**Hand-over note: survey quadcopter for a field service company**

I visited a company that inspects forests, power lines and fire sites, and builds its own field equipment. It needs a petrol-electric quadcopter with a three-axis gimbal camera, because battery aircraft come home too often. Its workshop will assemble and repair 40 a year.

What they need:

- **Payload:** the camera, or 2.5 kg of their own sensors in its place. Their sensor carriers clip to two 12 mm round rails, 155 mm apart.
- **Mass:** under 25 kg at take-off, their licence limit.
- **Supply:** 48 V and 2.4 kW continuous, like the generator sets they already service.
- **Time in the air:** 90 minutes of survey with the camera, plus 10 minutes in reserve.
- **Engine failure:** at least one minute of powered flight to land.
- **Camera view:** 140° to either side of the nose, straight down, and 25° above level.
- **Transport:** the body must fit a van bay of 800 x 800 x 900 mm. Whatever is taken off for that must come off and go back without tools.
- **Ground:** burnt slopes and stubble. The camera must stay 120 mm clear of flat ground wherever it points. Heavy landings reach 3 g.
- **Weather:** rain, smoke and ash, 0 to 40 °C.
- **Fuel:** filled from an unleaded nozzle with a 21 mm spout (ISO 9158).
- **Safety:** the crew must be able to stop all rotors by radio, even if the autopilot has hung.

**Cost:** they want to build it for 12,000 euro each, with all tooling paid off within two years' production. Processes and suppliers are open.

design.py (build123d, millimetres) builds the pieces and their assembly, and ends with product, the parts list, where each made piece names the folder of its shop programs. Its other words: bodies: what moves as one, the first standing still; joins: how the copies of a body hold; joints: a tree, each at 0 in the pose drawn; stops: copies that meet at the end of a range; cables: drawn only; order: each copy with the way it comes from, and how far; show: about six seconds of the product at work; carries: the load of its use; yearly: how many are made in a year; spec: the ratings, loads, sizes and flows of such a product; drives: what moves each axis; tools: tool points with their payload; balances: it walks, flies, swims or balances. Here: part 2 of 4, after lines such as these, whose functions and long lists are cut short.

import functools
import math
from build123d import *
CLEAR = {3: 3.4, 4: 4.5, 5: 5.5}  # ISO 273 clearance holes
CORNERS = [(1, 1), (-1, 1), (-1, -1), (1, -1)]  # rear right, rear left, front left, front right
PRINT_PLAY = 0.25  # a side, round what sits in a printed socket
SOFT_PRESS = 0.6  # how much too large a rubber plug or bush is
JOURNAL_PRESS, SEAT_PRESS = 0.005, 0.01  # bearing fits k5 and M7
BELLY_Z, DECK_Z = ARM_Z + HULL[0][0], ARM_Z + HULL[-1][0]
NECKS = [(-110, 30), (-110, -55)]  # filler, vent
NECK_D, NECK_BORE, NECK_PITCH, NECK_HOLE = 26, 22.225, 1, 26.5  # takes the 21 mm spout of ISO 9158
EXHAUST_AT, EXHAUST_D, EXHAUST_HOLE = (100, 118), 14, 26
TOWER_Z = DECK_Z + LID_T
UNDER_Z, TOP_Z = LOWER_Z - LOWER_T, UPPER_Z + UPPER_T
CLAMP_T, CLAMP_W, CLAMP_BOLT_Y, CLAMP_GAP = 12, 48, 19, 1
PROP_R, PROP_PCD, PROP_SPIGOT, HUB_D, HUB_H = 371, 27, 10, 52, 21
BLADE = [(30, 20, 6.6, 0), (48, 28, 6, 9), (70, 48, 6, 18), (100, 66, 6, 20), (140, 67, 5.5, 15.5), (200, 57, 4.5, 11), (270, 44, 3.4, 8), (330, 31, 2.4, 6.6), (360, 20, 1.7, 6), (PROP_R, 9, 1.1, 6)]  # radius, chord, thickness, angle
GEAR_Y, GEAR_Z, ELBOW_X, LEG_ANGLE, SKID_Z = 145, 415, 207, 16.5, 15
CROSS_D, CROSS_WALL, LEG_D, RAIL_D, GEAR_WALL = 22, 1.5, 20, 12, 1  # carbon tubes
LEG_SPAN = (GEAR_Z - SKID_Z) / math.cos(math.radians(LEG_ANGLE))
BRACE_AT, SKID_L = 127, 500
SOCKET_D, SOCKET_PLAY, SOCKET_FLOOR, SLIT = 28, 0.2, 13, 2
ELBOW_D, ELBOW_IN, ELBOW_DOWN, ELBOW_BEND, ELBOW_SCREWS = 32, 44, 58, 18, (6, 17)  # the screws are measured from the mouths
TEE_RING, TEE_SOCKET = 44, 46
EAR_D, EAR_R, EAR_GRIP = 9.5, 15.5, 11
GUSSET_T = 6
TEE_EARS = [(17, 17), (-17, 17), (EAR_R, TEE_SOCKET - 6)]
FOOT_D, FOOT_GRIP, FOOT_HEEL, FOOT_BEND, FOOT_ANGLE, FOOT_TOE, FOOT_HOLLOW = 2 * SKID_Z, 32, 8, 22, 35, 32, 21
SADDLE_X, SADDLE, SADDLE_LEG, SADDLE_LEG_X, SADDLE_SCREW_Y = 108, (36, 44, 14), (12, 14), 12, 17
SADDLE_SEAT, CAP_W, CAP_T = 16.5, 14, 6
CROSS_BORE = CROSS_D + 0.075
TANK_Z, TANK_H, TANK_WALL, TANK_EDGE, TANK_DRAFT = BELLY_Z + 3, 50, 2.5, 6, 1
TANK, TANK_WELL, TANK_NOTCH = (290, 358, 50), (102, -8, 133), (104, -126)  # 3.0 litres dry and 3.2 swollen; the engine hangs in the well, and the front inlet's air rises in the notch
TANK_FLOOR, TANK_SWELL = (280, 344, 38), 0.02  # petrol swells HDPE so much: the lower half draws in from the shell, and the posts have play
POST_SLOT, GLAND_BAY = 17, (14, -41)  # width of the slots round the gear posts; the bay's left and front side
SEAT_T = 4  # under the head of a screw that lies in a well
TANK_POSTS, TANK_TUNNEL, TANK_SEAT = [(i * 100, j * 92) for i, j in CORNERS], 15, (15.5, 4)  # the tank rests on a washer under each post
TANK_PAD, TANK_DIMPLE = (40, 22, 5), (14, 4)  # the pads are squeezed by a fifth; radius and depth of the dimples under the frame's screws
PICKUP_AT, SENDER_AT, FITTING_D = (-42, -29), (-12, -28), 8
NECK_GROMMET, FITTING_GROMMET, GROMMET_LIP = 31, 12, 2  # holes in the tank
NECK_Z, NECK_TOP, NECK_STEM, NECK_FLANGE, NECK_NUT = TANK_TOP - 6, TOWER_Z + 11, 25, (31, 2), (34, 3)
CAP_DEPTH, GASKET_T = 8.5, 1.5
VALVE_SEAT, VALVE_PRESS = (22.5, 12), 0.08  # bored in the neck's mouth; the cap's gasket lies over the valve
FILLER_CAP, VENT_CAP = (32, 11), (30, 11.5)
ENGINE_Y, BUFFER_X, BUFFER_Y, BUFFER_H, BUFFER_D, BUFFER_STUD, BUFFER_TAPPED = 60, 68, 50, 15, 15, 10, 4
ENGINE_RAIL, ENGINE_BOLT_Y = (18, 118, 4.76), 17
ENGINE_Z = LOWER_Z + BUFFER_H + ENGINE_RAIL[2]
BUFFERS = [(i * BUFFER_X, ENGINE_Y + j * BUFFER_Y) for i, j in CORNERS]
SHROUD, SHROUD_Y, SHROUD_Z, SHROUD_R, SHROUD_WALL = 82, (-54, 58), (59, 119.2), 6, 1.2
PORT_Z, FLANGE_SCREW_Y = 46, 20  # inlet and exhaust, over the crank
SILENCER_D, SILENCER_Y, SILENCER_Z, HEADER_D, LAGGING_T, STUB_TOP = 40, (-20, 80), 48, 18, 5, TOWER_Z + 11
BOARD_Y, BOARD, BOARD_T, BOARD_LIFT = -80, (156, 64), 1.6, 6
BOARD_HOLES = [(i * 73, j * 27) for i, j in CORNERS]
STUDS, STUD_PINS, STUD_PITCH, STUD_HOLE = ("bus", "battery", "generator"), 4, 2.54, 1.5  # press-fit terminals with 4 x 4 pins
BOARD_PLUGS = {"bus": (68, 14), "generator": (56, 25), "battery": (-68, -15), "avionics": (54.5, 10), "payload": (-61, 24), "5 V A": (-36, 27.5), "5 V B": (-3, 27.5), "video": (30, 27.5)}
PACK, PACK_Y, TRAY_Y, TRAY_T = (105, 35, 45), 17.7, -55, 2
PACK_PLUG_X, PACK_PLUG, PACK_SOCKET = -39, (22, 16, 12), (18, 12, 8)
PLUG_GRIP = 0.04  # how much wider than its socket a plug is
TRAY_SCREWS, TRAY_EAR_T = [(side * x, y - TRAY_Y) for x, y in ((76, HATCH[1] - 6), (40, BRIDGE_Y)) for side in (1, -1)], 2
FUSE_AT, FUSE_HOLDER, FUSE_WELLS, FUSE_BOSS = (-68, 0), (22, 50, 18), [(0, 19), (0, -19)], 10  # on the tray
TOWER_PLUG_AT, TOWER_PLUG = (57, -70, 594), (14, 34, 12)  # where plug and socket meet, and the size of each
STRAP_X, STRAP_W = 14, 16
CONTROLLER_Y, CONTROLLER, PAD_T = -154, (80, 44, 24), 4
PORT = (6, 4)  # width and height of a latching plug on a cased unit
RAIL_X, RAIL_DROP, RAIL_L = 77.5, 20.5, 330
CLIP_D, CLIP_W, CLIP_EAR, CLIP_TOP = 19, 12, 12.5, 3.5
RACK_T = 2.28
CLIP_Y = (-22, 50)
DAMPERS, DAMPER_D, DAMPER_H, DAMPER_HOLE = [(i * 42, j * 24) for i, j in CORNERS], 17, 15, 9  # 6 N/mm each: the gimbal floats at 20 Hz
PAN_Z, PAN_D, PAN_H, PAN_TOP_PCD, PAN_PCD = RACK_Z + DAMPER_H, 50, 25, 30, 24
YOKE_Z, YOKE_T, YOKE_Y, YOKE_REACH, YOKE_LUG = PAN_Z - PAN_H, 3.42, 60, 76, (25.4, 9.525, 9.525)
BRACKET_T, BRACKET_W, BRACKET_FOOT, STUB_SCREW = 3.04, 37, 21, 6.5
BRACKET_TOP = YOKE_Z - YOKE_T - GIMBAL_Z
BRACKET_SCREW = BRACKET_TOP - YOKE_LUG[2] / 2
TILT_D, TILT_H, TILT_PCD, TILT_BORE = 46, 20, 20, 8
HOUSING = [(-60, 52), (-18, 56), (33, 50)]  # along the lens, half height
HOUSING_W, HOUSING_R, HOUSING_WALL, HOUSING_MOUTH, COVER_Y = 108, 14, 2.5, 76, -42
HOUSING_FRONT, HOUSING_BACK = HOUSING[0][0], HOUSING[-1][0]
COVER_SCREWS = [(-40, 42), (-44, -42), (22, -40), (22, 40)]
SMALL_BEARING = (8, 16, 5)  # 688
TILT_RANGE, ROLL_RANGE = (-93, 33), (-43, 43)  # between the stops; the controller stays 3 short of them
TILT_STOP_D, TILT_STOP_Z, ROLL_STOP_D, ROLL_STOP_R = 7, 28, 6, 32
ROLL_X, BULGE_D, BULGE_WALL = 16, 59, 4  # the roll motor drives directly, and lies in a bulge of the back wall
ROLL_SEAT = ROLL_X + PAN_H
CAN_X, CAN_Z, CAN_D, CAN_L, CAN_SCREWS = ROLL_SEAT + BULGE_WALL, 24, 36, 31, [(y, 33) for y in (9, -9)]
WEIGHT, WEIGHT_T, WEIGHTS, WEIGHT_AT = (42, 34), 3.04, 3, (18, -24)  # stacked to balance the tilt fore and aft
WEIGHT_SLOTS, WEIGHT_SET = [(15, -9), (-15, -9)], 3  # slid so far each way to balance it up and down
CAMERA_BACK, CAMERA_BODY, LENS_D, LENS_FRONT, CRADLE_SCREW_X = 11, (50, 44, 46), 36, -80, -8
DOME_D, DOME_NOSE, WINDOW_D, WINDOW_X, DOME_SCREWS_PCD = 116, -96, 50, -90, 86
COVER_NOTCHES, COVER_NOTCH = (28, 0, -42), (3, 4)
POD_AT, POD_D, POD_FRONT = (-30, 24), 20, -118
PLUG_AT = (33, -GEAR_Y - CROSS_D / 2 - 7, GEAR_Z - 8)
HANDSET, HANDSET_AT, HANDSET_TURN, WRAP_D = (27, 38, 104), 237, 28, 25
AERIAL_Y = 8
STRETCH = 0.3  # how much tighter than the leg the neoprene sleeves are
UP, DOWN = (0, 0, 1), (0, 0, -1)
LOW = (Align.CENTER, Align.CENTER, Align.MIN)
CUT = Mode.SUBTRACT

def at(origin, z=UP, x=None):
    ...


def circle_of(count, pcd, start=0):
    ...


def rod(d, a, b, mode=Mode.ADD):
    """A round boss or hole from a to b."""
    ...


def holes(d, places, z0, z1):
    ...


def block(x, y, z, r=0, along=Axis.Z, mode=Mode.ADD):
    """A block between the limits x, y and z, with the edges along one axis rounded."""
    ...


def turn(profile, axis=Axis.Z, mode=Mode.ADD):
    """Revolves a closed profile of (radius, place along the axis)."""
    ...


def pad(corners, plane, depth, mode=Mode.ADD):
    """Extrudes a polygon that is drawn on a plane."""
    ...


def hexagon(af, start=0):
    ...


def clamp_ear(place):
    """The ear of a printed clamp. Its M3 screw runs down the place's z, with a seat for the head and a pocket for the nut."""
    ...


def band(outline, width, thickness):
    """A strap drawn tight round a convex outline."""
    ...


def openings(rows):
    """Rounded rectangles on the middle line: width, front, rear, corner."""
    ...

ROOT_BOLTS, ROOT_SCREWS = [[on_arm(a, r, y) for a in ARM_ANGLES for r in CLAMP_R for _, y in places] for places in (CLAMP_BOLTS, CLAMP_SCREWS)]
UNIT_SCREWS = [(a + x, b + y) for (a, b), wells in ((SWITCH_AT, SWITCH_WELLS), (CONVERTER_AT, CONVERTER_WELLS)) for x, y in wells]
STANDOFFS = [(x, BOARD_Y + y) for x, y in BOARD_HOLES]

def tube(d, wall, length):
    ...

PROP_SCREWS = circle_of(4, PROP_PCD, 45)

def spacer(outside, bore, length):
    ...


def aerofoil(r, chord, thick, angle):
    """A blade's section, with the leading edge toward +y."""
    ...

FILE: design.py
@functools.cache
def make_anticlockwise_propeller():
    with BuildPart() as propeller:
        turn([(0, 0), (HUB_D / 2 - 1, 0), (HUB_D / 2, 1), (HUB_D / 2, 10), (0, 10)])
        block((-14, 14), (-15, 15), (10, HUB_H - 4), 4)
        for z in (7, HUB_H - 4):
            block((-33, 33), (-16, 16), (z, z + 3 + (z > 7)), 13)
        with BuildPart(mode=Mode.PRIVATE) as blade:
            loft([aerofoil(*row) for row in BLADE])
            rod(21, (25, 0, -3.5), (25, 0, 3.5))
            rod(7, (25, 0, 3), (25, 0, 9))  # pivot bolt
        with Locations((0, 0, 13.5)), PolarLocations(0, 2):
            add(blade.part)
        turn([(0, 0), (PROP_SPIGOT / 2 + 0.4, 0), (PROP_SPIGOT / 2, 0.4), (PROP_SPIGOT / 2, 6), (0, 6)], mode=CUT)
        holes(CLEAR[4], PROP_SCREWS, 0, HUB_H)
        holes(7.5, PROP_SCREWS, HUB_H - 4, HUB_H)
    return propeller.part


def make_clockwise_propeller():
    with BuildPart() as propeller:
        add(mirror(make_anticlockwise_propeller(), Plane.XZ, mode=Mode.PRIVATE))
    return propeller.part


# ---------------------------------------------------------------- landing gear

LEG_WAY = Vector(math.sin(math.radians(LEG_ANGLE)), 0, -math.cos(math.radians(LEG_ANGLE)))
LEG_OUT = Vector(-LEG_WAY.Z, 0, LEG_WAY.X)
ELBOW_EARS = ([at((s - ELBOW_IN, 0, -ELBOW_D / 2), (0, -1, 0), (1, 0, 0)) for s in ELBOW_SCREWS]
              + [at(LEG_WAY * (ELBOW_DOWN - s) - LEG_OUT * ELBOW_D / 2, (0, -1, 0), LEG_WAY) for s in ELBOW_SCREWS])
CROSS_L, LEG_L, BRACE_L = 2 * (ELBOW_X - SOCKET_FLOOR), LEG_SPAN - 2 * SOCKET_FLOOR, 2 * (GEAR_Y - SOCKET_FLOOR)


def socket(d, floor, mouth):
    """The bore of a printed fitting, with its lead-in."""
    way = (Vector(mouth) - Vector(floor)).normalized()
    rod(d + SOCKET_PLAY, floor, mouth, CUT)
    add(Solid.make_cone((d + SOCKET_PLAY) / 2, (d + SOCKET_PLAY) / 2 + 0.6, 0.6, Plane(Vector(mouth) - way * 0.6, z_dir=way)), mode=CUT)


def make_elbow():
    with BuildPart() as elbow:
        with BuildLine() as path:
            FilletPolyline((-ELBOW_IN, 0, 0), (0, 0, 0), LEG_WAY * ELBOW_DOWN, radius=ELBOW_BEND)
        with BuildSketch(Plane.YZ.offset(-ELBOW_IN)):
            Circle(ELBOW_D / 2)
        sweep(path=path.line)
        toe = LEG_WAY * (ELBOW_DOWN - 8) - LEG_OUT * 12
        pad([(8 - ELBOW_IN, -12), (-6, -6), (toe.X, toe.Z), (-17, -27), (8 - ELBOW_IN, -18)], Plane.XZ.offset(-GUSSET_T / 2), GUSSET_T)
        for place in ELBOW_EARS:
            clamp_ear(place)
        socket(CROSS_D, (-SOCKET_FLOOR, 0, 0), (-ELBOW_IN, 0, 0))
        socket(LEG_D, LEG_WAY * SOCKET_FLOOR, LEG_WAY * ELBOW_DOWN)
        for way, out, length in ((Vector(-1, 0, 0), Vector(DOWN), ELBOW_IN), (LEG_WAY, -LEG_OUT, ELBOW_DOWN)):
            slit = Plane(way * (length - 26), x_dir=out, z_dir=way)
            pad([(0, -SLIT / 2), (28, -SLIT / 2), (28, SLIT / 2), (0, SLIT / 2)], slit, 27, CUT)
    return elbow.part


TEE_SCREWS = [at((0, y, z), (1, 0, 0), UP) for y, z in TEE_EARS]


def make_tee():
    with BuildPart() as tee:
        rod(SOCKET_D, (0, -TEE_RING / 2, 0), (0, TEE_RING / 2, 0))
        rod(SOCKET_D - 1, (0, 0, 0), (0, 0, TEE_SOCKET))
        for place in TEE_SCREWS:
            clamp_ear(place)
        for side in (1, -1):
            socket(LEG_D, (0, 0, 0), (0, side * TEE_RING / 2, 0))
        socket(LEG_D, (0, 0, SOCKET_FLOOR), (0, 0, TEE_SOCKET))
        block((-SLIT / 2, SLIT / 2), (-TEE_RING, TEE_RING), (0, TEE_SOCKET), mode=CUT)
    return tee.part


FOOT_WAY = Vector(0, math.cos(math.radians(FOOT_ANGLE)), math.sin(math.radians(FOOT_ANGLE)))
FOOT_KNEE = Vector(0, FOOT_HEEL + FOOT_BEND * math.tan(math.radians(FOOT_ANGLE / 2)), 0)
FOOT_TIP = FOOT_KNEE + FOOT_WAY * (FOOT_TOE + FOOT_KNEE.Y - FOOT_HEEL)
FOOT_BORE, FOOT_CORE = LEG_D - 0.8, (15, 18)


def foot_body():
    with BuildPart() as foot:
        with BuildLine() as path:
            FilletPolyline((0, -FOOT_GRIP, 0), FOOT_KNEE, FOOT_TIP, radius=FOOT_BEND)
        with BuildSketch(Plane.XZ.offset(FOOT_GRIP)):
            Circle(FOOT_D / 2)
        sweep(path=path.line)
        fillet(foot.faces().filter_by(GeomType.PLANE).edges(), 2)
    return foot.part


def foot_cores(reach=FOOT_GRIP):
    """The socket for the skid and the hollow of the toe; both draw out along the skid."""
    mouth = Plane(FOOT_TIP, x_dir=(1, 0, 0), z_dir=FOOT_WAY) * Face(Wire.make_circle(FOOT_HOLLOW / 2))
    with BuildPart() as socket:
        turn([(0, -reach), (FOOT_BORE / 2, -reach), (FOOT_BORE / 2, 0), (FOOT_CORE[0] / 2, 0), (FOOT_CORE[0] / 2 - 0.5, FOOT_CORE[1]), (0, FOOT_CORE[1])], Axis.Y)
    with BuildPart(Plane(FOOT_TIP, z_dir=FOOT_WAY)) as room:
        Cylinder(FOOT_HOLLOW / 2 + 0.3, 2 * (FOOT_TOE - 12))
        with Locations((0, 0, 0.1)):
            Cylinder(2 * reach, 2 * reach, align=LOW)
    with BuildPart() as toe:
        extrude(Pos(0, reach, 0) * mouth, reach + FOOT_TOE, dir=(0, -1, 0))
        add(room.part, mode=Mode.INTERSECT)
    return socket.part, toe.part


def make_foot():
    with BuildPart() as foot:
        add(foot_body())
        add(foot_cores(), mode=CUT)
    return foot.part


def make_cross_tube():
    return tube(CROSS_D, CROSS_WALL, CROSS_L)


def make_leg():
    return tube(LEG_D, GEAR_WALL, LEG_L)


def make_brace():
    return tube(LEG_D, GEAR_WALL, BRACE_L)


def make_skid():
    return tube(LEG_D, GEAR_WALL, SKID_L)


def make_rail():
    return tube(RAIL_D, GEAR_WALL, RAIL_L)


SADDLE_H = BELLY_Z - GEAR_Z
SADDLE_LEGS, CAP_SCREWS = [(x, 0) for x in (SADDLE_LEG_X, -SADDLE_LEG_X)], [(0, y) for y in (SADDLE_SCREW_Y, -SADDLE_SCREW_Y)]


def make_gear_saddle():
    with BuildPart() as saddle:
        length, width, height = SADDLE
        with BuildSketch(Plane.YZ) as side:
            with Locations((0, CLAMP_GAP / 2)):
                Rectangle(width, height - CLAMP_GAP / 2, align=(Align.CENTER, Align.MIN))
            Circle(CROSS_BORE / 2, mode=CUT)
            chamfer(side.vertices().group_by(Axis.Y)[0], 0.4)
        extrude(amount=length / 2, both=True)
        for x, _ in SADDLE_LEGS:
            block((x - SADDLE_LEG[0] / 2, x + SADDLE_LEG[0] / 2), (-SADDLE_LEG[1] / 2, SADDLE_LEG[1] / 2), (height, SADDLE_H))
        holes(CLEAR[4], SADDLE_LEGS, 0, SADDLE_H)
        holes(7.5, SADDLE_LEGS, 0, SADDLE_SEAT)
        holes(4, CAP_SCREWS, 0, height)
    return saddle.part


def make_gear_cap():
    with BuildPart() as cap:
        with BuildSketch(Plane.YZ) as side:
            Circle(CROSS_BORE / 2 + 3)
            Rectangle(SADDLE[1], 2 * CAP_T + CLAMP_GAP)
            fillet([v for v in side.vertices() if abs(v.X) < SADDLE_SCREW_Y and v.Y < -1], 3.5)
            with Locations((0, -CLAMP_GAP / 2)):
                Rectangle(2 * SADDLE[1], SADDLE[1], align=(Align.CENTER, Align.MIN), mode=CUT)
            Circle(CROSS_BORE / 2, mode=CUT)
            chamfer(side.vertices().group_by(Axis.Y)[-1], 0.4)
        extrude(amount=CAP_W / 2, both=True)
        holes(CLEAR[4], CAP_SCREWS, -SADDLE[1], 0)
        holes(7.5, CAP_SCREWS, -SADDLE[1], -CAP_T)
    return cap.part


def make_handset():
    with BuildPart() as radio:
        depth, width, height = HANDSET
        block((0, depth), (-width / 2, width / 2), (-height / 2, height / 2), 8)
        fillet(radio.faces().filter_by(Plane.XY).edges(), 5)
        block((depth - 1, depth + 1), (-10, 10), (14, 38), 3, Axis.X, CUT)  # display
        rod(10, (depth / 2, -8, height / 2 - 1), (depth / 2, -8, height / 2 + 9))  # volume knob
        holes(6, [(depth / 2, AERIAL_Y)], height / 2 - 7, height / 2)
    return radio.part


def make_handset_aerial():
    with BuildPart() as aerial:
        turn([(0, -6), (3, -6), (3, 0), (5.5, 0), (5.5, 20), (4, 26), (3.5, 98), (4.5, 99), (4.5, 105), (3, 107), (0, 107)])
    return aerial.part


def make_leg_wrap():
    with BuildPart() as wrap:
        bore = (LEG_D - STRETCH) / 2
        turn([(bore, -50), (WRAP_D / 2, -50), (WRAP_D / 2, 48), (bore, 48)])
    return wrap.part


def make_handset_strap():
    with BuildSketch() as bundle:
        Circle(WRAP_D / 2)
        with Locations((WRAP_D / 2 + HANDSET[0] / 2, 0)):
            RectangleRounded(*HANDSET[:2], 8)
        make_hull()
    return band(bundle.sketch, 18, 1.5)


SLEEVE = [(14, -2, 20, 19), (34, -3, 22, 20), (56, -2, 22, 19), (72, -4, 19, 17), (88, -8, 24, 20), (103, -8, 26, 19)]  # down the leg, shift outward, half width, half depth


def make_leg_sleeve():
    with BuildPart() as sleeve:
        for s, shift, a, b in SLEEVE:
            with BuildSketch(Plane.XY.offset(-s)), Locations((shift, 0)):
                Ellipse(a, b)
        loft()
        for s, a in ((84, 6), (98, 12), (118, 12), (134, 9), (140, 4)):  # the pouch that hangs inside the leg
            with BuildSketch(Plane.XY.offset(-s)), Locations((-27, 0)):
                Ellipse(a, 1.4 * a)
        loft()
        rod(LEG_D - STRETCH, (0, 0, 0), (0, 0, -SLEEVE[-1][0] - 1), CUT)
        rod(ELBOW_D + 0.2, (0, 0, 0), (0, 0, -ELBOW_DOWN - 0.2), CUT)
        block((-21.5, -8), (-11.5, 11.5), (-ELBOW_DOWN, ELBOW_SCREWS[1] + 6 - ELBOW_DOWN), mode=CUT)
        block((-40, 0), (-GUSSET_T / 2 - 0.3, GUSSET_T / 2 + 0.3), (-ELBOW_DOWN + 6, 0), mode=CUT)
        rod(ELBOW_D + 0.4, (0, 0, 0), Rot(0, LEG_ANGLE, 0) * Vertex(-ELBOW_IN, 0, 0), CUT)
    return sleeve.part


# ---------------------------------------------------------------- fuel and power

def half_swollen(x, y):
    """The spot of the dry tank that comes to this place when the tank has swollen half way."""
    return Vector(x, y) / (1 + TANK_SWELL / 2)


def tank_outline(z, wall):
    """The level section at this height over the tank's floor."""
    rise = min(2 * z / TANK_H, 1)
    width, length, corner = [low + (full - low) * rise for low, full in zip(TANK_FLOOR, TANK)]
    (well, front, rear), (bay_x, bay_y), post = TANK_WELL, GLAND_BAY, half_swollen(SADDLE_X - SADDLE_LEG_X, GEAR_Y)
    with BuildSketch() as outline:
        RectangleRounded(width, length, corner)
        Rectangle(width, 2 * post.Y)
        add(openings([(TANK_NOTCH[0], -length, TANK_NOTCH[1], 8)]), mode=CUT)
        Polygon((well / 2, rear), (-well / 2, rear), (-well / 2, front), (bay_x, front), (bay_x, bay_y), (well / 2, bay_y), align=None, mode=CUT)
        fillet([v for v in outline.vertices() if abs(v.X) < 0.6 * well and abs(v.Y - TANK_NOTCH[1]) > 9], 8)
        with Locations(*[(i * (post.X + corner), j * post.Y) for i, j in CORNERS]):
            SlotCenterToCenter(2 * corner, POST_SLOT, mode=CUT)
        fillet([v for v in outline.vertices() if abs(v.X) > SADDLE_X and math.isclose(abs(abs(v.Y) - post.Y), POST_SLOT / 2)], 8)
        inset = wall + abs(z - TANK_H / 2) * math.tan(math.radians(TANK_DRAFT))
        if inset:
            offset(amount=-inset)
    return Pos(0, 0, z) * outline.sketch


def tank_tunnel(wall):
    """The core round a post, with the seat for its washer below."""
    (r, depth), bore = TANK_SEAT, TANK_TUNNEL / 2
    with BuildPart() as core:
        with BuildSketch(Plane.XZ) as section:
            Polygon((0, -1), (r + 12, -1), (r + 12, wall), (r + depth + wall / 2, wall), (r + wall / 2, depth + wall), (bore + wall, depth + wall),
                    (bore + wall + 0.5, TANK_H - wall), (r + 12, TANK_H - wall), (r + 12, TANK_H + 1), (0, TANK_H + 1), align=None)
            near = lambda x, z: section.vertices().sort_by_distance((x, z))[0]
            fillet([near(bore, TANK_H), near(r + depth, 0)], TANK_EDGE - wall)
            fillet(near(bore + wall, depth + wall), 3 - wall)
        revolve(axis=Axis.Z)
    return core.part


def tank_body(wall):
    """The tank as it leaves the mould, or with a wall the room inside it."""
    radius, depth = TANK_DIMPLE
    with BuildPart() as body:
        levels = [tank_outline(z, wall).face() for z in (wall, TANK_H / 2, TANK_H - wall)]
        loft([Face(level.outer_wire()) for level in levels], ruled=True)
        loft([Face(level.inner_wires()[0]) for level in levels], ruled=True, mode=CUT)
        fillet(body.faces().filter_by(Plane.XY).edges(), TANK_EDGE - wall)
        with Locations(*[half_swollen(*place) for place in TANK_POSTS]):
            add(tank_tunnel(wall), mode=CUT)
        with Locations(*[(x, y, TANK_H + radius - depth) for x, y in BUFFERS + STANDOFFS + UNIT_SCREWS + ROOT_BOLTS if max(abs(x), abs(y)) < TANK[0] / 2]):
            Sphere(radius + wall, mode=CUT)
    return body.part


def make_fuel_tank():
    with BuildPart() as tank:
        add(tank_body(0))
        add(tank_body(TANK_WALL), mode=CUT)
        holes(NECK_GROMMET, NECKS, TANK_H - 2 * TANK_WALL, TANK_H)
        holes(FITTING_GROMMET, [PICKUP_AT, SENDER_AT], TANK_H - 2 * TANK_WALL, TANK_H)
    return tank.part


def make_tank_pad():
    return spacer(*TANK_PAD)


def make_tank_grommet(stem, hole):
    with BuildPart() as grommet:
        bore, groove, lip, under = (stem - SOFT_PRESS) / 2, (hole + SOFT_PRESS) / 2, hole / 2 + GROMMET_LIP, -TANK_WALL
        turn([(bore, under - 3), (groove - 0.5, under - 3), (lip, under), (groove, under), (groove, 0), (lip + 0.5, 0), (lip + 0.5, GROMMET_LIP), (bore, GROMMET_LIP)])
    return grommet.part


NECK_L, NECK_SEAT, NECK_THREAD = NECK_TOP - NECK_Z, DECK_Z - 0.8 * GASKET_T - NECK_Z, NECK_TOP - TOWER_Z + 0.7
NECK_OUT = [(NECK_STEM / 2 - 0.8, 0), (NECK_STEM / 2, 3), (NECK_STEM / 2, NECK_SEAT - NECK_FLANGE[1]), (NECK_FLANGE[0] / 2, NECK_SEAT - NECK_FLANGE[1]), (NECK_FLANGE[0] / 2, NECK_SEAT),
            (NECK_D / 2 - 0.7, NECK_SEAT), (NECK_D / 2 - 0.7, NECK_SEAT + 2), (NECK_D / 2, NECK_SEAT + 2), (NECK_D / 2, NECK_L - 0.6), (NECK_D / 2 - 0.6, NECK_L)]
NECK_IN = [(VALVE_SEAT[0] / 2, NECK_L), (VALVE_SEAT[0] / 2, NECK_L - VALVE_SEAT[1]), (NECK_BORE / 2, NECK_L - VALVE_SEAT[1])]


def make_filler_neck():
    with BuildPart() as neck:  # clamped in the lid by its nut, and plugged into the tank's grommet
        turn([(NECK_BORE / 2, 0), *NECK_OUT, *NECK_IN])
    return neck.part


def make_neck_nut():
    return tube(NECK_NUT[0], (NECK_NUT[0] - NECK_D) / 2, NECK_NUT[1])


def make_vent_valve():
    with BuildPart() as valve:
        r, depth = (VALVE_SEAT[0] + VALVE_PRESS) / 2, VALVE_SEAT[1]
        turn([(1.5, 0), (r, 0), (r, 1 - depth), (r - 0.1, -depth), (7, -depth), (7, -26), (1.5, -26)])
    return valve.part


CAP_RELIEF, BREATHER = (NECK_D + 0.6, 2.5), 1


def cap_outline(d, height):
    return [(d / 2 - 0.5, 0), (d / 2, 0.5), (d / 2, height - 1.5), (d / 2 - 1.5, height)]


def fuel_cap(d, height, breather):
    with BuildPart() as cap:
        r, relief = NECK_D / 2, CAP_DEPTH - CAP_RELIEF[1]
        turn([(r, 0), *cap_outline(d, height), (breather / 2, height), (breather / 2, CAP_DEPTH), (CAP_RELIEF[0] / 2, CAP_DEPTH), (CAP_RELIEF[0] / 2, relief), (r, relief)])
    return cap.part


def make_filler_cap():
    return fuel_cap(*FILLER_CAP, 0)


def make_vent_cap():
    return fuel_cap(*VENT_CAP, BREATHER)


def make_cap_gasket():
    return tube(NECK_D, 3, GASKET_T)


def make_neck_seal():
    return spacer(NECK_FLANGE[0], NECK_STEM, GASKET_T)  # keeps spilt fuel out of the shell


def make_fuel_pickup():
    with BuildPart() as pickup:
        foot, r = TANK_WALL + 1.5 - TANK_H - GROMMET_LIP, FITTING_D / 2
        turn([(1.25, foot), (3.8, foot), (3.8, foot + 10), (2, foot + 11), (2, -11), (r, -10), (r, 0), (6, 0), (6, 3), (2, 3), (2, 8), (2.5, 8), (1.8, 13), (1.25, 13)])
    return pickup.part


def make_level_sender():
    with BuildPart() as sender:
        foot, r = TANK_WALL + 1.5 - TANK_H - GROMMET_LIP, FITTING_D / 2
        turn([(0, foot), (r - 0.5, foot), (r, foot + 2), (r, 0), (8, 0), (8, 9), (3, 10), (3, 14), (0, 14)])
    return sender.part


def make_engine_rail():
    with BuildPart() as rail:
        with BuildSketch():
            RectangleRounded(*ENGINE_RAIL[:2], 6)
            for d, y in ((CLEAR[4], BUFFER_Y), (CLEAR[5], ENGINE_BOLT_Y)):
                with Locations((0, y), (0, -y)):
                    Circle(d / 2, mode=CUT)
        extrude(amount=ENGINE_RAIL[2])
    return rail.part


ENGINE_BOLTS = [(i * BUFFER_X, j * ENGINE_BOLT_Y) for i, j in CORNERS]
CYLINDER_FOOT, CYLINDER_D, PLUG_CAP_Z = 34, 48, 141  # the first and last are heights over the crank
FLANGE_X, FLANGE_T, COIL_AT, NIPPLE = 40, 4, (-20, -40, 133), (-52, -26, 38)
FLANGE_SCREWS = [(FLANGE_X, side * FLANGE_SCREW_Y, PORT_Z) for side in (1, -1)]
EXHAUST_GASKET_T, WEDGE_WASHER_T = 1, 2.2
SILENCER_X = FLANGE_X + EXHAUST_GASKET_T


def make_crankcase():
    with BuildPart() as crankcase:
        rod(66, (0, -28, 0), (0, 26, 0))
        block((-BUFFER_X - 8, BUFFER_X + 8), (-24, 24), (0, 9), 6)
        block((-25, 25), (-25, 25), (0, CYLINDER_FOOT), 8)
        rod(88, (0, 26, 0), (0, 32, 0))  # generator flange, stator and terminals
        rod(76, (0, 32, 0), (0, 58, 0))
        block((-46, -30), (21, 33), (-21, -5))
        rod(12.1, (0, -32, 0), (0, 60, 0), CUT)
        holes(5, ENGINE_BOLTS, 0, 9)
    return crankcase.part


def make_cylinder():
    with BuildPart() as cylinder:
        rod(CYLINDER_D, (0, 0, CYLINDER_FOOT), (0, 0, 118))
        for z in range(62, 118, 7):
            block((-37, 37), (-34, 35), (z, z + 2), 10)
        block((-35, -15), (-16, 16), (PORT_Z - 11, PORT_Z + 11), 3, Axis.X)  # inlet flange
        block((15, FLANGE_X), (-26, 26), (PORT_Z - 11, PORT_Z + 11), 4, Axis.X)  # exhaust flange
        for x, y, z in FLANGE_SCREWS:
            rod(5, (x, y, z), (x - 10, y, z), CUT)
        pad(hexagon(16), Plane.XY.offset(118), 8)
        rod(14, (0, 0, 126), (0, 0, PLUG_CAP_Z + 7))  # plug and its cap
        rod(11, (0, 0, PLUG_CAP_Z), (-20, 0, PLUG_CAP_Z))
    return cylinder.part


def make_carburettor():
    with BuildPart() as carburettor:
        block((-62, -35), (-16, 16), (PORT_Z - 12, PORT_Z + 12), 3, Axis.X)
        rod(46, (-62, 0, PORT_Z), (-88, 0, PORT_Z))  # air filter
        block((-60, -42), (-38, -15), (PORT_Z - 2, PORT_Z + 11), 2)  # ignition and throttle servo
        rod(5, NIPPLE, (NIPPLE[0], -15, NIPPLE[2]))
    return carburettor.part


def make_fan_housing():
    with BuildPart() as housing:
        (front, rear), (floor, roof) = SHROUD_Y, SHROUD_Z
        rod(100, (0, front, 0), (0, -28, 0))
        block((-34, 34), (front, -28), (20, floor), SHROUD_R)
        for wall, mode in ((0, Mode.ADD), (SHROUD_WALL, CUT)):  # the shroud round the fins
            block((wall - SHROUD / 2, SHROUD / 2 - wall), (front + wall, rear - wall), (floor + wall, roof - wall), SHROUD_R - wall, mode=mode)
        pad([(rear + 1, 92), (rear + 1, roof + 1), (34, roof + 1)], Plane.YZ.offset(-SHROUD), 2 * SHROUD, CUT)  # its mouth, inside the tower's tail
        x, y, top = COIL_AT
        block((x - 10, x + 10), (y - 9, y + 9), (roof, top), 3)  # ignition coil
        rod(94, (0, front + 2, 0), (0, -31, 0), CUT)
        rod(70, (0, front, 0), (0, front + 2, 0), CUT)
        block((-31, 31), (front + 2, -31), (20, floor + 2), 4, mode=CUT)
        rod(16, (0, -31, 0), (0, -28, 0), CUT)
        holes(CYLINDER_D + 0.2, [(0, 0)], floor, floor + 2)
        holes(22, [(0, 0)], roof - 2, roof)
        holes(3, [(30, rear - 6)], floor, floor + 2)  # drain
    return housing.part


def make_crankshaft():
    with BuildPart() as crank:
        turn([(0, 66), (42, 66), (44, 64), (44, 34), (38.6, 34), (38.6, 61), (6, 61), (6, -33), (44, -33), (44, -35), (12, -35), (8, -48), (0, -48)], Axis.Y)
        with BuildSketch(Plane.XZ.offset(35)):
            with PolarLocations(34, 12):
                Rectangle(19, 1.5, rotation=25)  # fan blades
        extrude(amount=15)
        for x, z in circle_of(6, 52):
            rod(16, (x, 60, z), (x, 67, z), CUT)
    return crank.part


STUB_Y, STUB_H, STUB_THREAD = EXHAUST_AT[1] - ENGINE_Y, STUB_TOP - ENGINE_Z, 7


def silencer_body(wall, start):
    """Can and header, so much larger or smaller."""
    with BuildPart() as body:
        x, (front, rear) = EXHAUST_AT[0], SILENCER_Y
        rod(SILENCER_D + 2 * wall, (x, front - wall, SILENCER_Z), (x, rear + wall, SILENCER_Z))
        fillet(body.edges().filter_by(GeomType.CIRCLE), 8 + wall)
        rod(HEADER_D + 2 * wall, (start, 0, PORT_Z), (x, 0, PORT_Z))
    return body.part


def exhaust_flange(x, thickness):
    with BuildPart() as flange:
        block((x, x + thickness), (-26, 26), (PORT_Z - 11, PORT_Z + 11), 4, Axis.X)
        rod(HEADER_D - 2, (x, 0, PORT_Z), (x + thickness, 0, PORT_Z), CUT)
        for _, y, z in FLANGE_SCREWS:
            rod(CLEAR[5], (x, y, z), (x + thickness, y, z), CUT)
    return flange.part


def make_exhaust_gasket():
    return exhaust_flange(FLANGE_X, EXHAUST_GASKET_T)


def make_silencer():
    with BuildPart() as silencer:
        foot, top = (EXHAUST_AT[0], STUB_Y, SILENCER_Z), (EXHAUST_AT[0], STUB_Y, STUB_H)
        add(silencer_body(0, SILENCER_X))
        add(exhaust_flange(SILENCER_X, FLANGE_T))
        rod(EXHAUST_D, foot, top)
        add(silencer_body(-1, SILENCER_X), mode=CUT)
        rod(EXHAUST_D - 3, foot, top, CUT)
    return silencer.part


def make_lagging():
    with BuildPart() as lagging:
        add(silencer_body(LAGGING_T, SILENCER_X + FLANGE_T))
        add(silencer_body(0, SILENCER_X), mode=CUT)
        holes(EXHAUST_D, [(EXHAUST_AT[0], STUB_Y)], SILENCER_Z, STUB_H)
    return lagging.part


def make_tailpipe():
    with BuildPart() as pipe:  # its mouth looks aft and down, and its collar roofs the lid's hole
        with BuildLine() as path:
            FilletPolyline((0, 0, 0), (0, 0, 16), (0, 36, 12), radius=12)
        with BuildSketch():
            Circle(EXHAUST_D / 2 - 0.5)
            Circle(EXHAUST_D / 2 - 1.5, mode=CUT)
        sweep(path=path.line)
        r, low = EXHAUST_D / 2, -STUB_THREAD
        turn([(r - 1.5, 0), (r, 0), (r, low), (r + 1, low), (r + 1, low + 1), (19, low - 1.5), (19, low - 0.7), (r + 1, low + 1.8), (r + 1, 1), (r - 1.5, 1)])
    return pipe.part


def outward(size, spot):
    """The way that the face of a case looks at this spot."""
    x, y, z = spot
    return Vector(UP if z == size[2] else (x, 0, 0) if abs(x) == size[0] / 2 else (0, y, 0)).normalized()

def case(size, fins=0, wells=(), d=3, ports={}):
    """A cased electric unit, with cooling fins on top, wells for its screws and the plugs of its leads."""
    with BuildPart() as unit:
        w, l, h = size
        block((-w / 2, w / 2), (-l / 2, l / 2), (0, h), 3)
        chamfer(unit.faces().sort_by(Axis.Z)[-1].edges(), 0.8)
        if fins:
            with Locations((0, 0, h)), GridLocations((w - 8) / fins, 1, fins, 1):
                Box((w - 8) / fins / 2, l - 10, 8, mode=CUT)
        if wells:
            holes(CLEAR[d], wells, 0, h)
            holes(2 * d + 0.5, wells, SEAT_T, h)
        for spot in ports.values():
            with Locations(at(spot, outward(size, spot))):
                Box(PORT[0], PORT[0], 2 * PORT[1])
    return unit.part


def make_battery():
    with BuildPart() as pack:
        add(case(PACK))
        with Locations((PACK_PLUG_X, 0, PACK[2] - PACK_SOCKET[2])):
            add(pack_plug_nose(), mode=CUT)
    return pack.part


def pack_plug_nose(grip=0):
    with BuildPart() as nose:
        Box(PACK_SOCKET[0] + grip, PACK_SOCKET[1] + grip, PACK_SOCKET[2], align=LOW)
        chamfer(nose.edges().filter_by(Axis.Z).group_by(Axis.Y)[0], 3)  # the key
    return nose.part


def make_battery_plug():
    with BuildPart() as plug:
        Box(*PACK_PLUG, align=LOW)
        fillet(plug.edges().filter_by(Axis.X).group_by(Axis.Z)[-1], 3)
        with Locations((0, 0, -PACK_SOCKET[2])):
            add(pack_plug_nose(PLUG_GRIP))
    return plug.part


def tower_connector(side):
    """The socket lies on the +x side of the mating face, the plug on the other."""
    with BuildPart() as half:
        length, width, height = TOWER_PLUG
        block(sorted((0, side * length)), (-width / 2, width / 2), (-height / 2, height / 2), 2, Axis.X)
        y, z = [size / 2 + (side < 0) * PLUG_GRIP / 2 for size in (width - 6, height - 4)]
        block((0, 6), (-y, y), (-z, z), 2, Axis.X, Mode.ADD if side < 0 else CUT)
    return half.part


def make_power_board():
    with BuildPart() as board:
        with BuildSketch():
            RectangleRounded(*BOARD, 3)
            with Locations(*BOARD_HOLES):
                Circle(1.6, mode=CUT)
            with Locations(*[BOARD_PLUGS[name] for name in STUDS]), GridLocations(STUD_PITCH, STUD_PITCH, STUD_PINS, STUD_PINS):
                Circle(STUD_HOLE / 2, mode=CUT)
        extrude(amount=BOARD_T)
    return board.part


TRAY_FLOOR, TRAY_RIM = 4, 16
FUSE_SCREWS = [(FUSE_AT[0] + x, FUSE_AT[1] + y) for x, y in FUSE_WELLS]


def make_battery_tray():
    with BuildPart() as tray:
        x, y = PACK[0] / 2 + 0.3, PACK_Y + PACK[1] / 2 + 0.3
        block((-x - TRAY_T, x + TRAY_T), (-y - TRAY_T, y + TRAY_T), (0, TRAY_RIM), 3)
        for ear_x, ear_y in TRAY_SCREWS[:2]:  # the arms that bridge the hatch
            side = math.copysign(1, ear_x)
            block((ear_x - 4, ear_x + 4), (ear_y - 5, 8 - y), (0, TRAY_EAR_T), 3)
            block((ear_x - 1.5, ear_x + 1.5), (ear_y + 6, 8 - y), (0, 12))
            block(sorted((side * x, ear_x)), (-y, 8 - y), (0, 12))
        block((-x, x), (-y, y), (TRAY_FLOOR, TRAY_RIM), 1, mode=CUT)
        for side in (1, -1):  # tunnels for the straps, and windows for the air
            span = (side * STRAP_X - STRAP_W / 2 - 0.5, side * STRAP_X + STRAP_W / 2 + 0.5)
            block(span, (-2 * y, 2 * y), (0, 2), mode=CUT)
            block(sorted((side * 27, side * 47)), (-28, 14), (0, TRAY_FLOOR), 4, mode=CUT)
        # the ledge of the fuse holder
        block((FUSE_AT[0] - 7, -x - 1), (FUSE_AT[1] - FUSE_HOLDER[1] / 2, FUSE_AT[1] + FUSE_HOLDER[1] / 2), (0, TRAY_FLOOR - 1), 2)
        for place in FUSE_SCREWS:
            rod(11, (*place, 1), (*place, FUSE_BOSS))
        # the stand of the tower's socket
        (length, width, height), (face, middle, level) = TOWER_PLUG, Vector(TOWER_PLUG_AT) - (0, TRAY_Y, TOP_Z)
        block((x + 0.7, face + 2), (middle - width / 2 - 2, middle + width / 2 + 2), (2, level - height / 2))
        block((face, face + length - 4), (middle - width / 2 - 2, middle + width / 2 + 2), (level - height / 2 - 2, level + height / 2 + 2), 3, Axis.X)
        block((face, face + length), (middle - width / 2 - 0.15, middle + width / 2 + 0.15), (level - height / 2 - 0.15, level + height / 2 + 0.15), 2, Axis.X, CUT)
        block((x, face), (middle - width, middle + width), (level - height / 2 - 1, level), mode=CUT)
        holes(2.3, FUSE_SCREWS, 0, FUSE_BOSS)
        holes(CLEAR[3], TRAY_SCREWS, 0, TRAY_FLOOR)
        holes(6.5, TRAY_SCREWS, TRAY_EAR_T, TRAY_FLOOR)
    return tray.part


def make_battery_strap():
    y, top = PACK_Y + PACK[1] / 2, TRAY_FLOOR + PACK[2]
    with BuildSketch() as bundle:
        Polygon((-y - 0.3 - TRAY_T, 2), (y + 0.3 + TRAY_T, 2), (y + 0.3 + TRAY_T, TRAY_RIM), (y, top), (-y, top), (-y - 0.3 - TRAY_T, TRAY_RIM), align=None)
    return band(bundle.sketch, STRAP_W, 1.5)


def make_controller_pad():
    with BuildPart() as foam:
        with BuildSketch():
            RectangleRounded(CONTROLLER[0] - 4, CONTROLLER[1] - 4, 3)
        extrude(amount=PAD_T)
    return foam.part


# ---------------------------------------------------------------- rack and gimbal

HANGER_W, HANGER_RAIL_EAR = 14, RAIL_D / 2 + 4.5
HANGER_EARS = [at((0, EAR_R + 0.5, 0), UP, (1, 0, 0)), at((0, 0, -RAIL_DROP - HANGER_RAIL_EAR), (1, 0, 0), (0, 1, 0))]


def make_rail_hanger():
    with BuildPart() as hanger:
        rod(SOCKET_D + 1, (-HANGER_W / 2, 0, 0), (HANGER_W / 2, 0, 0))
        rod(CLIP_D, (0, -8, -RAIL_DROP), (0, 8, -RAIL_DROP))
        for place in HANGER_EARS:
            clamp_ear(place)
        for side in (1, -1):
            socket(CROSS_D, (0, 0, 0), (side * HANGER_W / 2, 0, 0))
            socket(RAIL_D, (0, 0, -RAIL_DROP), (0, side * 8, -RAIL_DROP))
        rod(CROSS_D + SOCKET_PLAY, (-HANGER_W, 0, 0), (HANGER_W, 0, 0), CUT)
        block((-HANGER_W, HANGER_W), (0, SOCKET_D), (-SLIT / 2, SLIT / 2), mode=CUT)
        block((-SLIT / 2, SLIT / 2), (-9, 9), (-2 * RAIL_DROP, -RAIL_DROP), mode=CUT)
    return hanger.part


def make_rack_clip():
    with BuildPart() as clip:
        rod(CLIP_D, (0, -CLIP_W / 2, 0), (0, CLIP_W / 2, 0))
        block((-3, CLIP_EAR + 5), (-CLIP_W / 2, CLIP_W / 2), (-CLIP_D / 2, CLIP_TOP + 3))
        for side in (1, -1):
            socket(RAIL_D, (0, 0, 0), (0, side * CLIP_W / 2, 0))
        block((0, CLIP_D), (-CLIP_W, CLIP_W), (-SLIT / 2, SLIT / 2), mode=CUT)
        holes(CLEAR[3], [(CLIP_EAR, 0)], -CLIP_D, CLIP_D)
        pad([(x + CLIP_EAR, y) for x, y in hexagon(5.7, 30)], Plane.XY.offset(CLIP_TOP), 8, CUT)
    return clip.part


CLIP_SCREWS = [(side * (RAIL_X + CLIP_EAR), y) for side in (1, -1) for y in CLIP_Y]


def make_rack_plate():
    with BuildPart() as plate:
        with BuildSketch() as outline:
            x, front, rear = RAIL_X + CLIP_EAR + 7, CLIP_Y[0] - 9, CLIP_Y[1] + 9
            Polygon((x, front), (x, rear), (-x, rear), (-x, front), (-60, front), (-44, front - 11), (44, front - 11), (60, front), align=None)
            fillet(outline.vertices(), 6)
            Circle(PAN_D / 2 + 4, mode=CUT)
            with Locations((68, 14), (-68, 14)):
                SlotOverall(48, 20, rotation=90, mode=CUT)
            for d, places in ((CLEAR[3], CLIP_SCREWS), (DAMPER_HOLE, DAMPERS)):
                with Locations(*places):
                    Circle(d / 2, mode=CUT)
        extrude(amount=RACK_T)
    return plate.part


PAN_TOP_SCREWS, PAN_SCREWS, TILT_SCREWS = circle_of(4, PAN_TOP_PCD, 45), circle_of(4, PAN_PCD, 45), circle_of(4, TILT_PCD, 45)
GIMBAL_BOX, GIMBAL_BOX_Y = (52, 36, 12), 44


def make_damped_plate():
    with BuildPart() as plate:
        with BuildSketch() as outline:
            Polygon((51, -32), (51, 32), (30, 64), (-30, 64), (-51, 32), (-51, -32), align=None)
            fillet(outline.vertices(), 7)
            Circle(5, mode=CUT)
            for d, places in ((CLEAR[3], PAN_TOP_SCREWS), (DAMPER_HOLE, DAMPERS)):
                with Locations(*places):
                    Circle(d / 2, mode=CUT)
        extrude(amount=RACK_T)
    return plate.part


def gimbal_motor_case(d, height, tapped):
    """The wound half, with the encoder; it mounts on z = height."""
    with BuildPart() as motor:
        turn([(TILT_BORE / 2 + 2.1, 7), (d / 2 - 3, 7), (d / 2 - 3, height / 2 + 0.5), (d / 2, height / 2 + 0.5), (d / 2, height - 0.6), (d / 2 - 0.6, height), (TILT_BORE / 2, height), (TILT_BORE / 2, height - 2), (TILT_BORE / 2 + 2.1, height - 2)])
        holes(3, tapped, height - 5.5, height)
    return motor.part


def gimbal_motor_bell(d, height, tapped):
    """The half with the magnets and the hollow shaft; it mounts on z = 0."""
    with BuildPart() as motor:
        turn([(TILT_BORE / 2, 0), (d / 2 - 0.6, 0), (d / 2, 0.6), (d / 2, height / 2), (d / 2 - 2.6, height / 2), (d / 2 - 2.6, 6.9), (TILT_BORE / 2 + 2.05, 6.9), (TILT_BORE / 2 + 2.05, height - 2.1), (TILT_BORE / 2, height - 2.1)])
        holes(3, tapped, 0, 6.2)
    return motor.part


def yoke_outline():
    with BuildSketch() as outline:
        edge, half = YOKE_Y + BRACKET_T + 3, BRACKET_W / 2 + 3
        Polygon(*[(i * x, j * y) for i, j in CORNERS for x, y in [(YOKE_REACH, 10), (half, edge)][::i * j]], align=None)
        fillet(outline.vertices(), 8)
    return outline.sketch


YOKE_WINDOWS, YOKE_WINDOW_D, YOKE_SINK, YOKE_LEAD_SLOT = [(46, 0), (-46, 0)], 24, 6.8, 8
LUG_Y, LUG_SCREWS = YOKE_Y - YOKE_LUG[1] / 2, [(8, 0), (-8, 0)]


def make_yoke_plate():
    with BuildPart() as yoke:
        extrude(yoke_outline(), -YOKE_T)
        holes(CLEAR[3], [(x, y + lug) for x, y in LUG_SCREWS for lug in (LUG_Y, -LUG_Y)], -YOKE_T, 0)
        holes(YOKE_WINDOW_D, YOKE_WINDOWS, -YOKE_T, 0)
        with BuildSketch():
            SlotCenterPoint((YOKE_WINDOWS[0][0] / 2, 0), (0, 0), YOKE_LEAD_SLOT)
        extrude(amount=-YOKE_T, mode=CUT)
        with Locations(at((0, 0, -YOKE_T), DOWN, (1, 0, 0))), Locations(*PAN_SCREWS):
            CounterSinkHole(CLEAR[3] / 2, YOKE_SINK / 2, YOKE_T, 90)
    return yoke.part


def make_yoke_lug():
    with BuildPart() as lug:
        _, depth, height = YOKE_LUG
        Box(*YOKE_LUG)
        holes(3, LUG_SCREWS, -height / 2, height / 2)
        rod(4, (0, -depth / 2, 0), (0, depth / 2, 0), CUT)
    return lug.part


BRACKET_FLANK, MOTOR_FOOT = (14, 70), 30  # heights between which a bracket widens


def bracket(foot, below, drilled):
    with BuildPart() as plate:
        low, high = BRACKET_FLANK
        with BuildSketch() as outline:
            half = [(foot / 2, -below), (foot / 2, low), (BRACKET_W / 2, high), (BRACKET_W / 2, BRACKET_TOP)]
            Polygon(*half, *[(-x, y) for x, y in half[::-1]], align=None)
            fillet(outline.vertices().group_by(Axis.Y)[0], 6)
            with BuildSketch(mode=CUT) as window:
                Polygon((0, low), (10, high), (-10, high), align=None)
                fillet(window.vertices(), 2)
            for d, places in [(CLEAR[4], [(0, BRACKET_SCREW)]), *drilled]:
                with Locations(*places):
                    Circle(d / 2, mode=CUT)
        extrude(amount=BRACKET_T)
    return plate.part


STUB_SCREWS = [(0, STUB_SCREW), (0, -STUB_SCREW)]


def make_idler_bracket():
    return bracket(BRACKET_FOOT, 14, [(CLEAR[3], STUB_SCREWS)])


def make_motor_bracket():
    return bracket(MOTOR_FOOT, 15, [(CLEAR[3], TILT_SCREWS)])


STUB_SHOULDER = YOKE_Y - HOUSING_W / 2
SMALL_JOURNAL = (SMALL_BEARING[0] + JOURNAL_PRESS) / 2
STUB = [(9.7, 0), (10, 0.3), (10, 4.7), (9.7, 5), (4.9, 5), (4.9, STUB_SHOULDER), (SMALL_JOURNAL, STUB_SHOULDER), (SMALL_JOURNAL, STUB_SHOULDER + 5.5), (SMALL_JOURNAL - 0.5, STUB_SHOULDER + 6)]


def make_stub_axle():
    with BuildPart() as stub:
        turn([(0, 0), *STUB, (0, STUB[-1][1])])
        holes(3, STUB_SCREWS, 0, 5)
    return stub.part


@functools.cache
def housing_shell():
    with BuildPart() as shell:
        for wall, mode in ((0, Mode.ADD), (HOUSING_WALL, CUT)):
            for (x, half), shift in zip(HOUSING, (wall, 0, -1.2 * wall)):
                with BuildSketch(Plane.YZ.offset(x + shift)):
                    RectangleRounded(HOUSING_W - 2 * wall, 2 * (half - wall), HOUSING_R - wall)
            loft(mode=mode)
        for x, z in COVER_SCREWS:
            rod(9, (x, 2 - HOUSING_W / 2 + 1.5, z), (x, COVER_Y + 12, z))
            block((x - 1.5, x + 1.5), (COVER_Y, COVER_Y + 12), sorted((z, z * 1.24)))
    return shell.part


TILT_SEAT, BACK_WALL = YOKE_Y - TILT_H, HOUSING_BACK - 3
DOME_SCREWS, DOME_SEAT = circle_of(3, DOME_SCREWS_PCD, 90), HOUSING_FRONT - 3
WEIGHT_SCREWS, WEIGHT_X = [(WEIGHT_AT[0] + y, WEIGHT_AT[1] + z) for y, z in WEIGHT_SLOTS], CAN_X


def tilt_stop(side, angle):
    """Where a lug stands on the housing, so that at this tilt it meets the motor bracket's flank."""
    (low, high), spread = BRACKET_FLANK, (BRACKET_W - MOTOR_FOOT) / 2
    slope = spread / (high - low)
    x = MOTOR_FOOT / 2 + slope * (TILT_STOP_Z - low) + TILT_STOP_D / 2 * math.hypot(1, slope)
    return Vector(side * x, 0, TILT_STOP_Z).rotate(Axis.Y, -angle)


def roll_stop(angle):
    """Where a post stands, so that at this roll the cradle's finger meets it."""
    return Vector(0, 0, -ROLL_STOP_R).rotate(Axis.X, angle + math.copysign(math.degrees(math.asin(ROLL_STOP_D / ROLL_STOP_R)), angle))


def bulge_section(wall):
    with BuildSketch() as section:
        Circle(BULGE_D / 2 - wall)
        with Locations((0, CAN_Z)):
            Circle(CAN_D / 2 + 1.5 - wall)
        make_hull()
    return section.sketch


def make_camera_housing():
    with BuildPart() as housing:
        add(housing_shell())
        for y, z in DOME_SCREWS:
            rod(8, (HOUSING_FRONT, y, z), (HOUSING_FRONT + 9, y, z))
        split(bisect_by=Plane.XZ.offset(-COVER_Y), keep=Keep.BOTTOM)
        rod(TILT_D + 8, (0, TILT_SEAT - HOUSING_WALL, 0), (0, HOUSING_W / 2 - 1, 0))
        rod(TILT_D + 3, (0, TILT_SEAT, 0), (0, HOUSING_W, 0), CUT)
        for x, z in TILT_SCREWS:
            rod(CLEAR[3], (x, TILT_SEAT - 4, z), (x, TILT_SEAT, z), CUT)
        for side, angle in zip((1, -1), TILT_RANGE):
            rod(TILT_STOP_D, tilt_stop(side, angle) + (0, HOUSING_W / 2 - 1, 0), tilt_stop(side, angle) + (0, YOKE_Y + BRACKET_T, 0))
        rod(HOUSING_MOUTH, (HOUSING_FRONT, 0, 0), (HOUSING_FRONT + 3, 0, 0), CUT)
        # the seat of the roll motor and of the can, and the roll's stops
        extrude(Plane.YZ.offset(BACK_WALL) * bulge_section(0), CAN_X - BACK_WALL, dir=(1, 0, 0))
        extrude(Plane.YZ.offset(BACK_WALL) * bulge_section(HOUSING_WALL), ROLL_SEAT - BACK_WALL, dir=(1, 0, 0), mode=CUT)
        for angle in ROLL_RANGE:
            rod(ROLL_STOP_D, roll_stop(angle) + (CAMERA_BACK + 0.5, 0, 0), roll_stop(angle) + (BACK_WALL + 1, 0, 0))
        with Locations(Plane.YZ.offset(CAN_X)), Locations(*PAN_TOP_SCREWS):
            CounterSinkHole(CLEAR[3] / 2, YOKE_SINK / 2, BULGE_WALL, 90)
        for d, places in ((CLEAR[3], CAN_SCREWS), (TILT_BORE, [(0, 0)]), (5, [(0, CAN_Z - 4), (0, CAN_Z + 12)])):
            for y, z in places:
                rod(d, (ROLL_SEAT, y, z), (CAN_X, y, z), CUT)
        for y, z in WEIGHT_SCREWS:
            rod(9, (BACK_WALL, y, z), (WEIGHT_X, y, z))
            rod(4, (WEIGHT_X - 8, y, z), (WEIGHT_X, y, z), CUT)
        for x, z in COVER_SCREWS:
            rod(2.3, (x, COVER_Y, z), (x, COVER_Y + 9, z), CUT)
        for y, z in DOME_SCREWS:
            rod(2.3, (HOUSING_FRONT, y, z), (HOUSING_FRONT + 9, y, z), CUT)
    return housing.part


COVER_SEAT = SMALL_BEARING[1] + 0.03  # the bearing is bonded in


def make_camera_cover():
    with BuildPart() as cover:
        add(housing_shell())
        split(bisect_by=Plane.XZ.offset(-COVER_Y), keep=Keep.TOP)
        face = -HOUSING_W / 2
        rod(24, (0, face + 1, 0), (0, face + 8, 0))
        rod(COVER_SEAT, (0, face, 0), (0, face + SMALL_BEARING[2], 0), CUT)
        rod(13, (0, face, 0), (0, face + 8, 0), CUT)
        for x, z in COVER_SCREWS:
            rod(3.2, (x, face, z), (x, COVER_Y, z), CUT)
            rod(6, (x, face, z), (x, COVER_Y - 3, z), CUT)
        for z in COVER_NOTCHES:
            block((HOUSING_FRONT, HOUSING_FRONT + COVER_NOTCH[0]), (face, face + 1.2 + (abs(z) > 38)), (z - COVER_NOTCH[1] / 2, z + COVER_NOTCH[1] / 2), mode=CUT)
    return cover.part


CRADLE_WALL, CRADLE_W, CRADLE_JAW = 2.5, 20, CAMERA_BODY[2] / 2 + 0.1


def make_camera_cradle():
    with BuildPart() as cradle:
        rod(PAN_D, (CAMERA_BACK, 0, 0), (ROLL_X, 0, 0))
        block((CRADLE_SCREW_X - 6, ROLL_X), (-CRADLE_W / 2, CRADLE_W / 2), (-CRADLE_JAW - CRADLE_WALL, CRADLE_JAW + CRADLE_WALL))
        block((CRADLE_SCREW_X - 6, CAMERA_BACK), (-CRADLE_W, CRADLE_W), (-CRADLE_JAW, CRADLE_JAW), mode=CUT)
        block((CAMERA_BACK, ROLL_X), (-ROLL_STOP_D / 2, ROLL_STOP_D / 2), (-ROLL_STOP_R - 2, 0))  # the finger between the stops
        rod(TILT_BORE, (CAMERA_BACK, 0, 0), (ROLL_X, 0, 0), CUT)
        rod(CLEAR[3], (CRADLE_SCREW_X, 0, -DOME_D), (CRADLE_SCREW_X, 0, DOME_D), CUT)
        for y, z in PAN_SCREWS:
            rod(CLEAR[3], (CAMERA_BACK, y, z), (ROLL_X, y, z), CUT)
            rod(6.2, (CAMERA_BACK, y, z), (CAMERA_BACK + 2, y, z), CUT)
    return cradle.part


def make_camera_interface():
    with BuildPart() as can:
        r = CAN_D / 2
        turn([(0, 0), (r - 0.5, 0), (r, 0.5), (r, CAN_L - 3), (r - 3, CAN_L), (0, CAN_L)])
        holes(3, [(z - CAN_Z, y) for y, z in CAN_SCREWS], 0, 6)
    return can.part


def make_balance_weight():
    with BuildPart() as weight:
        with BuildSketch():
            RectangleRounded(*WEIGHT, 5)
            with Locations(*WEIGHT_SLOTS):
                SlotOverall(CLEAR[3] + 2 * WEIGHT_SET, CLEAR[3], rotation=90, mode=CUT)
        extrude(amount=WEIGHT_T)
    return weight.part


def make_zoom_camera():
    with BuildPart() as camera:
        length, width, height = CAMERA_BODY
        block((CAMERA_BACK - length, CAMERA_BACK), (-width / 2, width / 2), (-height / 2, height / 2), 6, Axis.X)
        turn([(0, CAMERA_BACK - length), (LENS_D / 2, CAMERA_BACK - length), (LENS_D / 2, LENS_FRONT), (LENS_D / 2 - 2, LENS_FRONT), (13, LENS_FRONT + 4), (7, LENS_FRONT + 2.5), (0, LENS_FRONT + 2)], Axis.X)
        for side in (1, -1):
            rod(3, (CRADLE_SCREW_X, 0, side * height / 2), (CRADLE_SCREW_X, 0, side * (height / 2 - 6.5)), CUT)
    return camera.part


def make_camera_dome():
    with BuildPart() as dome:
        r, window, rim, spigot = DOME_D / 2, WINDOW_D / 2 + PRINT_PLAY, HOUSING_FRONT, HOUSING_MOUTH / 2 - PRINT_PLAY
        with BuildSketch(Plane.XZ):
            with BuildLine():
                ThreePointArc((rim - 6, r - 1), (-82, 48), (DOME_NOSE, 34))
                Polyline((DOME_NOSE, 34), (DOME_NOSE, 31), (DOME_NOSE + 2, 30), (DOME_NOSE + 2, 28), (WINDOW_X - 2, 27), (WINDOW_X - 2, window), (WINDOW_X, window), (WINDOW_X, window - 3),
                         (WINDOW_X + 2, window - 3), (WINDOW_X + 2, 30), (WINDOW_X - 1.5, 35.6))
                ThreePointArc((WINDOW_X - 1.5, 35.6), (-80.6, 46.3), (rim - 5.4, r - 3.2))
                Polyline((rim - 5.4, r - 3.2), (rim - 2, r - 3.2), (rim - 2, spigot - 2), (rim + 2.5, spigot - 2), (rim + 2.5, spigot - 0.6), (rim + 1.5, spigot), (rim, spigot), (rim, r - 2), (rim - 2, r), (rim - 6, r), (rim - 6, r - 1))
            make_face()
        revolve(axis=Axis.X)
        with BuildPart():
            for y, z in DOME_SCREWS:
                rod(9, (rim, y, z), (DOME_NOSE, y, z))
            turn([(0, rim), (48, rim), (48, -80.5), (38, -91), (0, -91)], Axis.X, Mode.INTERSECT)
        for y, z in DOME_SCREWS:
            rod(6, (DOME_SEAT, y, z), (DOME_NOSE, y, z), CUT)
            rod(3.2, (rim, y, z), (DOME_SEAT, y, z), CUT)
        # the pod of the rangefinder
        y, z = POD_AT
        block((-92, -70), (y - 17, y + 9), (z - 12, z + 13), 5, Axis.X)
        rod(POD_D, (POD_FRONT, y, z), (-80, y, z))
        rod(POD_D - 5 + 2 * PRINT_PLAY, (POD_FRONT, y, z), (POD_FRONT + 26, y, z), CUT)
        rod(12, (POD_FRONT, y, z), (-68, y, z), CUT)
    return dome.part


def make_window():
    with BuildPart() as glass:
        Cylinder(WINDOW_D / 2, 2, align=LOW)
    return glass.part


def make_rangefinder():
    with BuildPart() as unit:
        turn([(0, 0), (POD_D / 2 - 2.5, 0), (POD_D / 2 - 2.5, 25), (6, 25), (5, 23), (0, 23.6)])
    return unit.part


def make_payload_plug():
    with BuildPart() as plug:
        block((-14, 14), (-7, 7), (-8, 8), 2.5, Axis.X)
        block((-4, 12), (-4, 4), (8, 10.5), 1)
    return plug.part


def make_payload_socket():
    with BuildPart() as part:
        block((14, 36), (-7, 7), (-8.5, 8.5), 3, Axis.X)
    return part.part


def make_plug_tie():
    with BuildSketch() as bundle:
        Circle(CROSS_D / 2)
        with Locations((PLUG_AT[1] + GEAR_Y, PLUG_AT[2] - GEAR_Z)):
            RectangleRounded(14, 17, 3)
        make_hull()
    return band(bundle.sketch, 3.6, 1.1)


# ---------------------------------------------------------------- standard parts

HEADS = {"ISO4762": {3: (5.5, 3, 2.5), 4: (7, 4, 3), 5: (8.5, 5, 4)}, "ISO7380": {3: (5.7, 1.65, 2), 4: (7.6, 2.2, 2.5), 5: (9.5, 2.75, 3)}, "ISO4017": {5: (8, 3.5)}}


@functools.cache
def make_screw(name):
    standard, size = name.split()
    d, length = [float(v) for v in size.lstrip("M").split("x")]
    with BuildPart() as screw:
        shank = [(0, -length), (0.38 * d, -length), (d / 2, 0.12 * d - length)]
        if standard == "ISO4762":
            head, top, key = HEADS[standard][d]
            turn([*shank, (d / 2, 0), (head / 2, 0), (head / 2, 0.9 * top), (0.45 * head, top), (0, top)])
        elif standard == "ISO7380":
            head, top, key = HEADS[standard][d]
            turn([*shank, (d / 2, 0), (head / 2, 0), (head / 2, 0.15 * top), (0.455 * head, 0.4 * top), (0.36 * head, 0.72 * top), (0.21 * head, top), (0, top)])
        elif standard == "ISO4017":
            flats, top, key = *HEADS[standard][d], 0
            turn([*shank, (d / 2, 0), (0, 0)])
            pad(hexagon(flats), Plane.XY, top)
        elif standard == "ISO10642":
            top, key = 0, 2
            turn([*shank, (d / 2, -0.62 * d), (1.12 * d, 0), (0, 0)])
        else:
            top, key = 2.4, 2
            turn([(0, -length), (0.3, -length), (d / 2, 2.3 - length), (d / 2, 0), (2.75, 0), (2.75, 1.4), (1.8, top), (0, top)])
        if key:
            pad(hexagon(key), Plane.XY.offset(top), -0.5 * key, CUT)
    return screw.part


def make_nut(d, flats, height):
    with BuildPart() as nut:
        pad(hexagon(flats), Plane.XY, height)
        holes(d, [(0, 0)], 0, height)
    return nut.part


def make_lock_nut(d):
    flats, body, height = {3: (5.5, 2.4, 4), 4: (7, 3.2, 5)}[d]
    with BuildPart() as nut:
        add(make_nut(d, flats, body))
        turn([(d / 2, body), (0.47 * flats, body), (0.4 * flats, height), (d / 2, height)])
    return nut.part
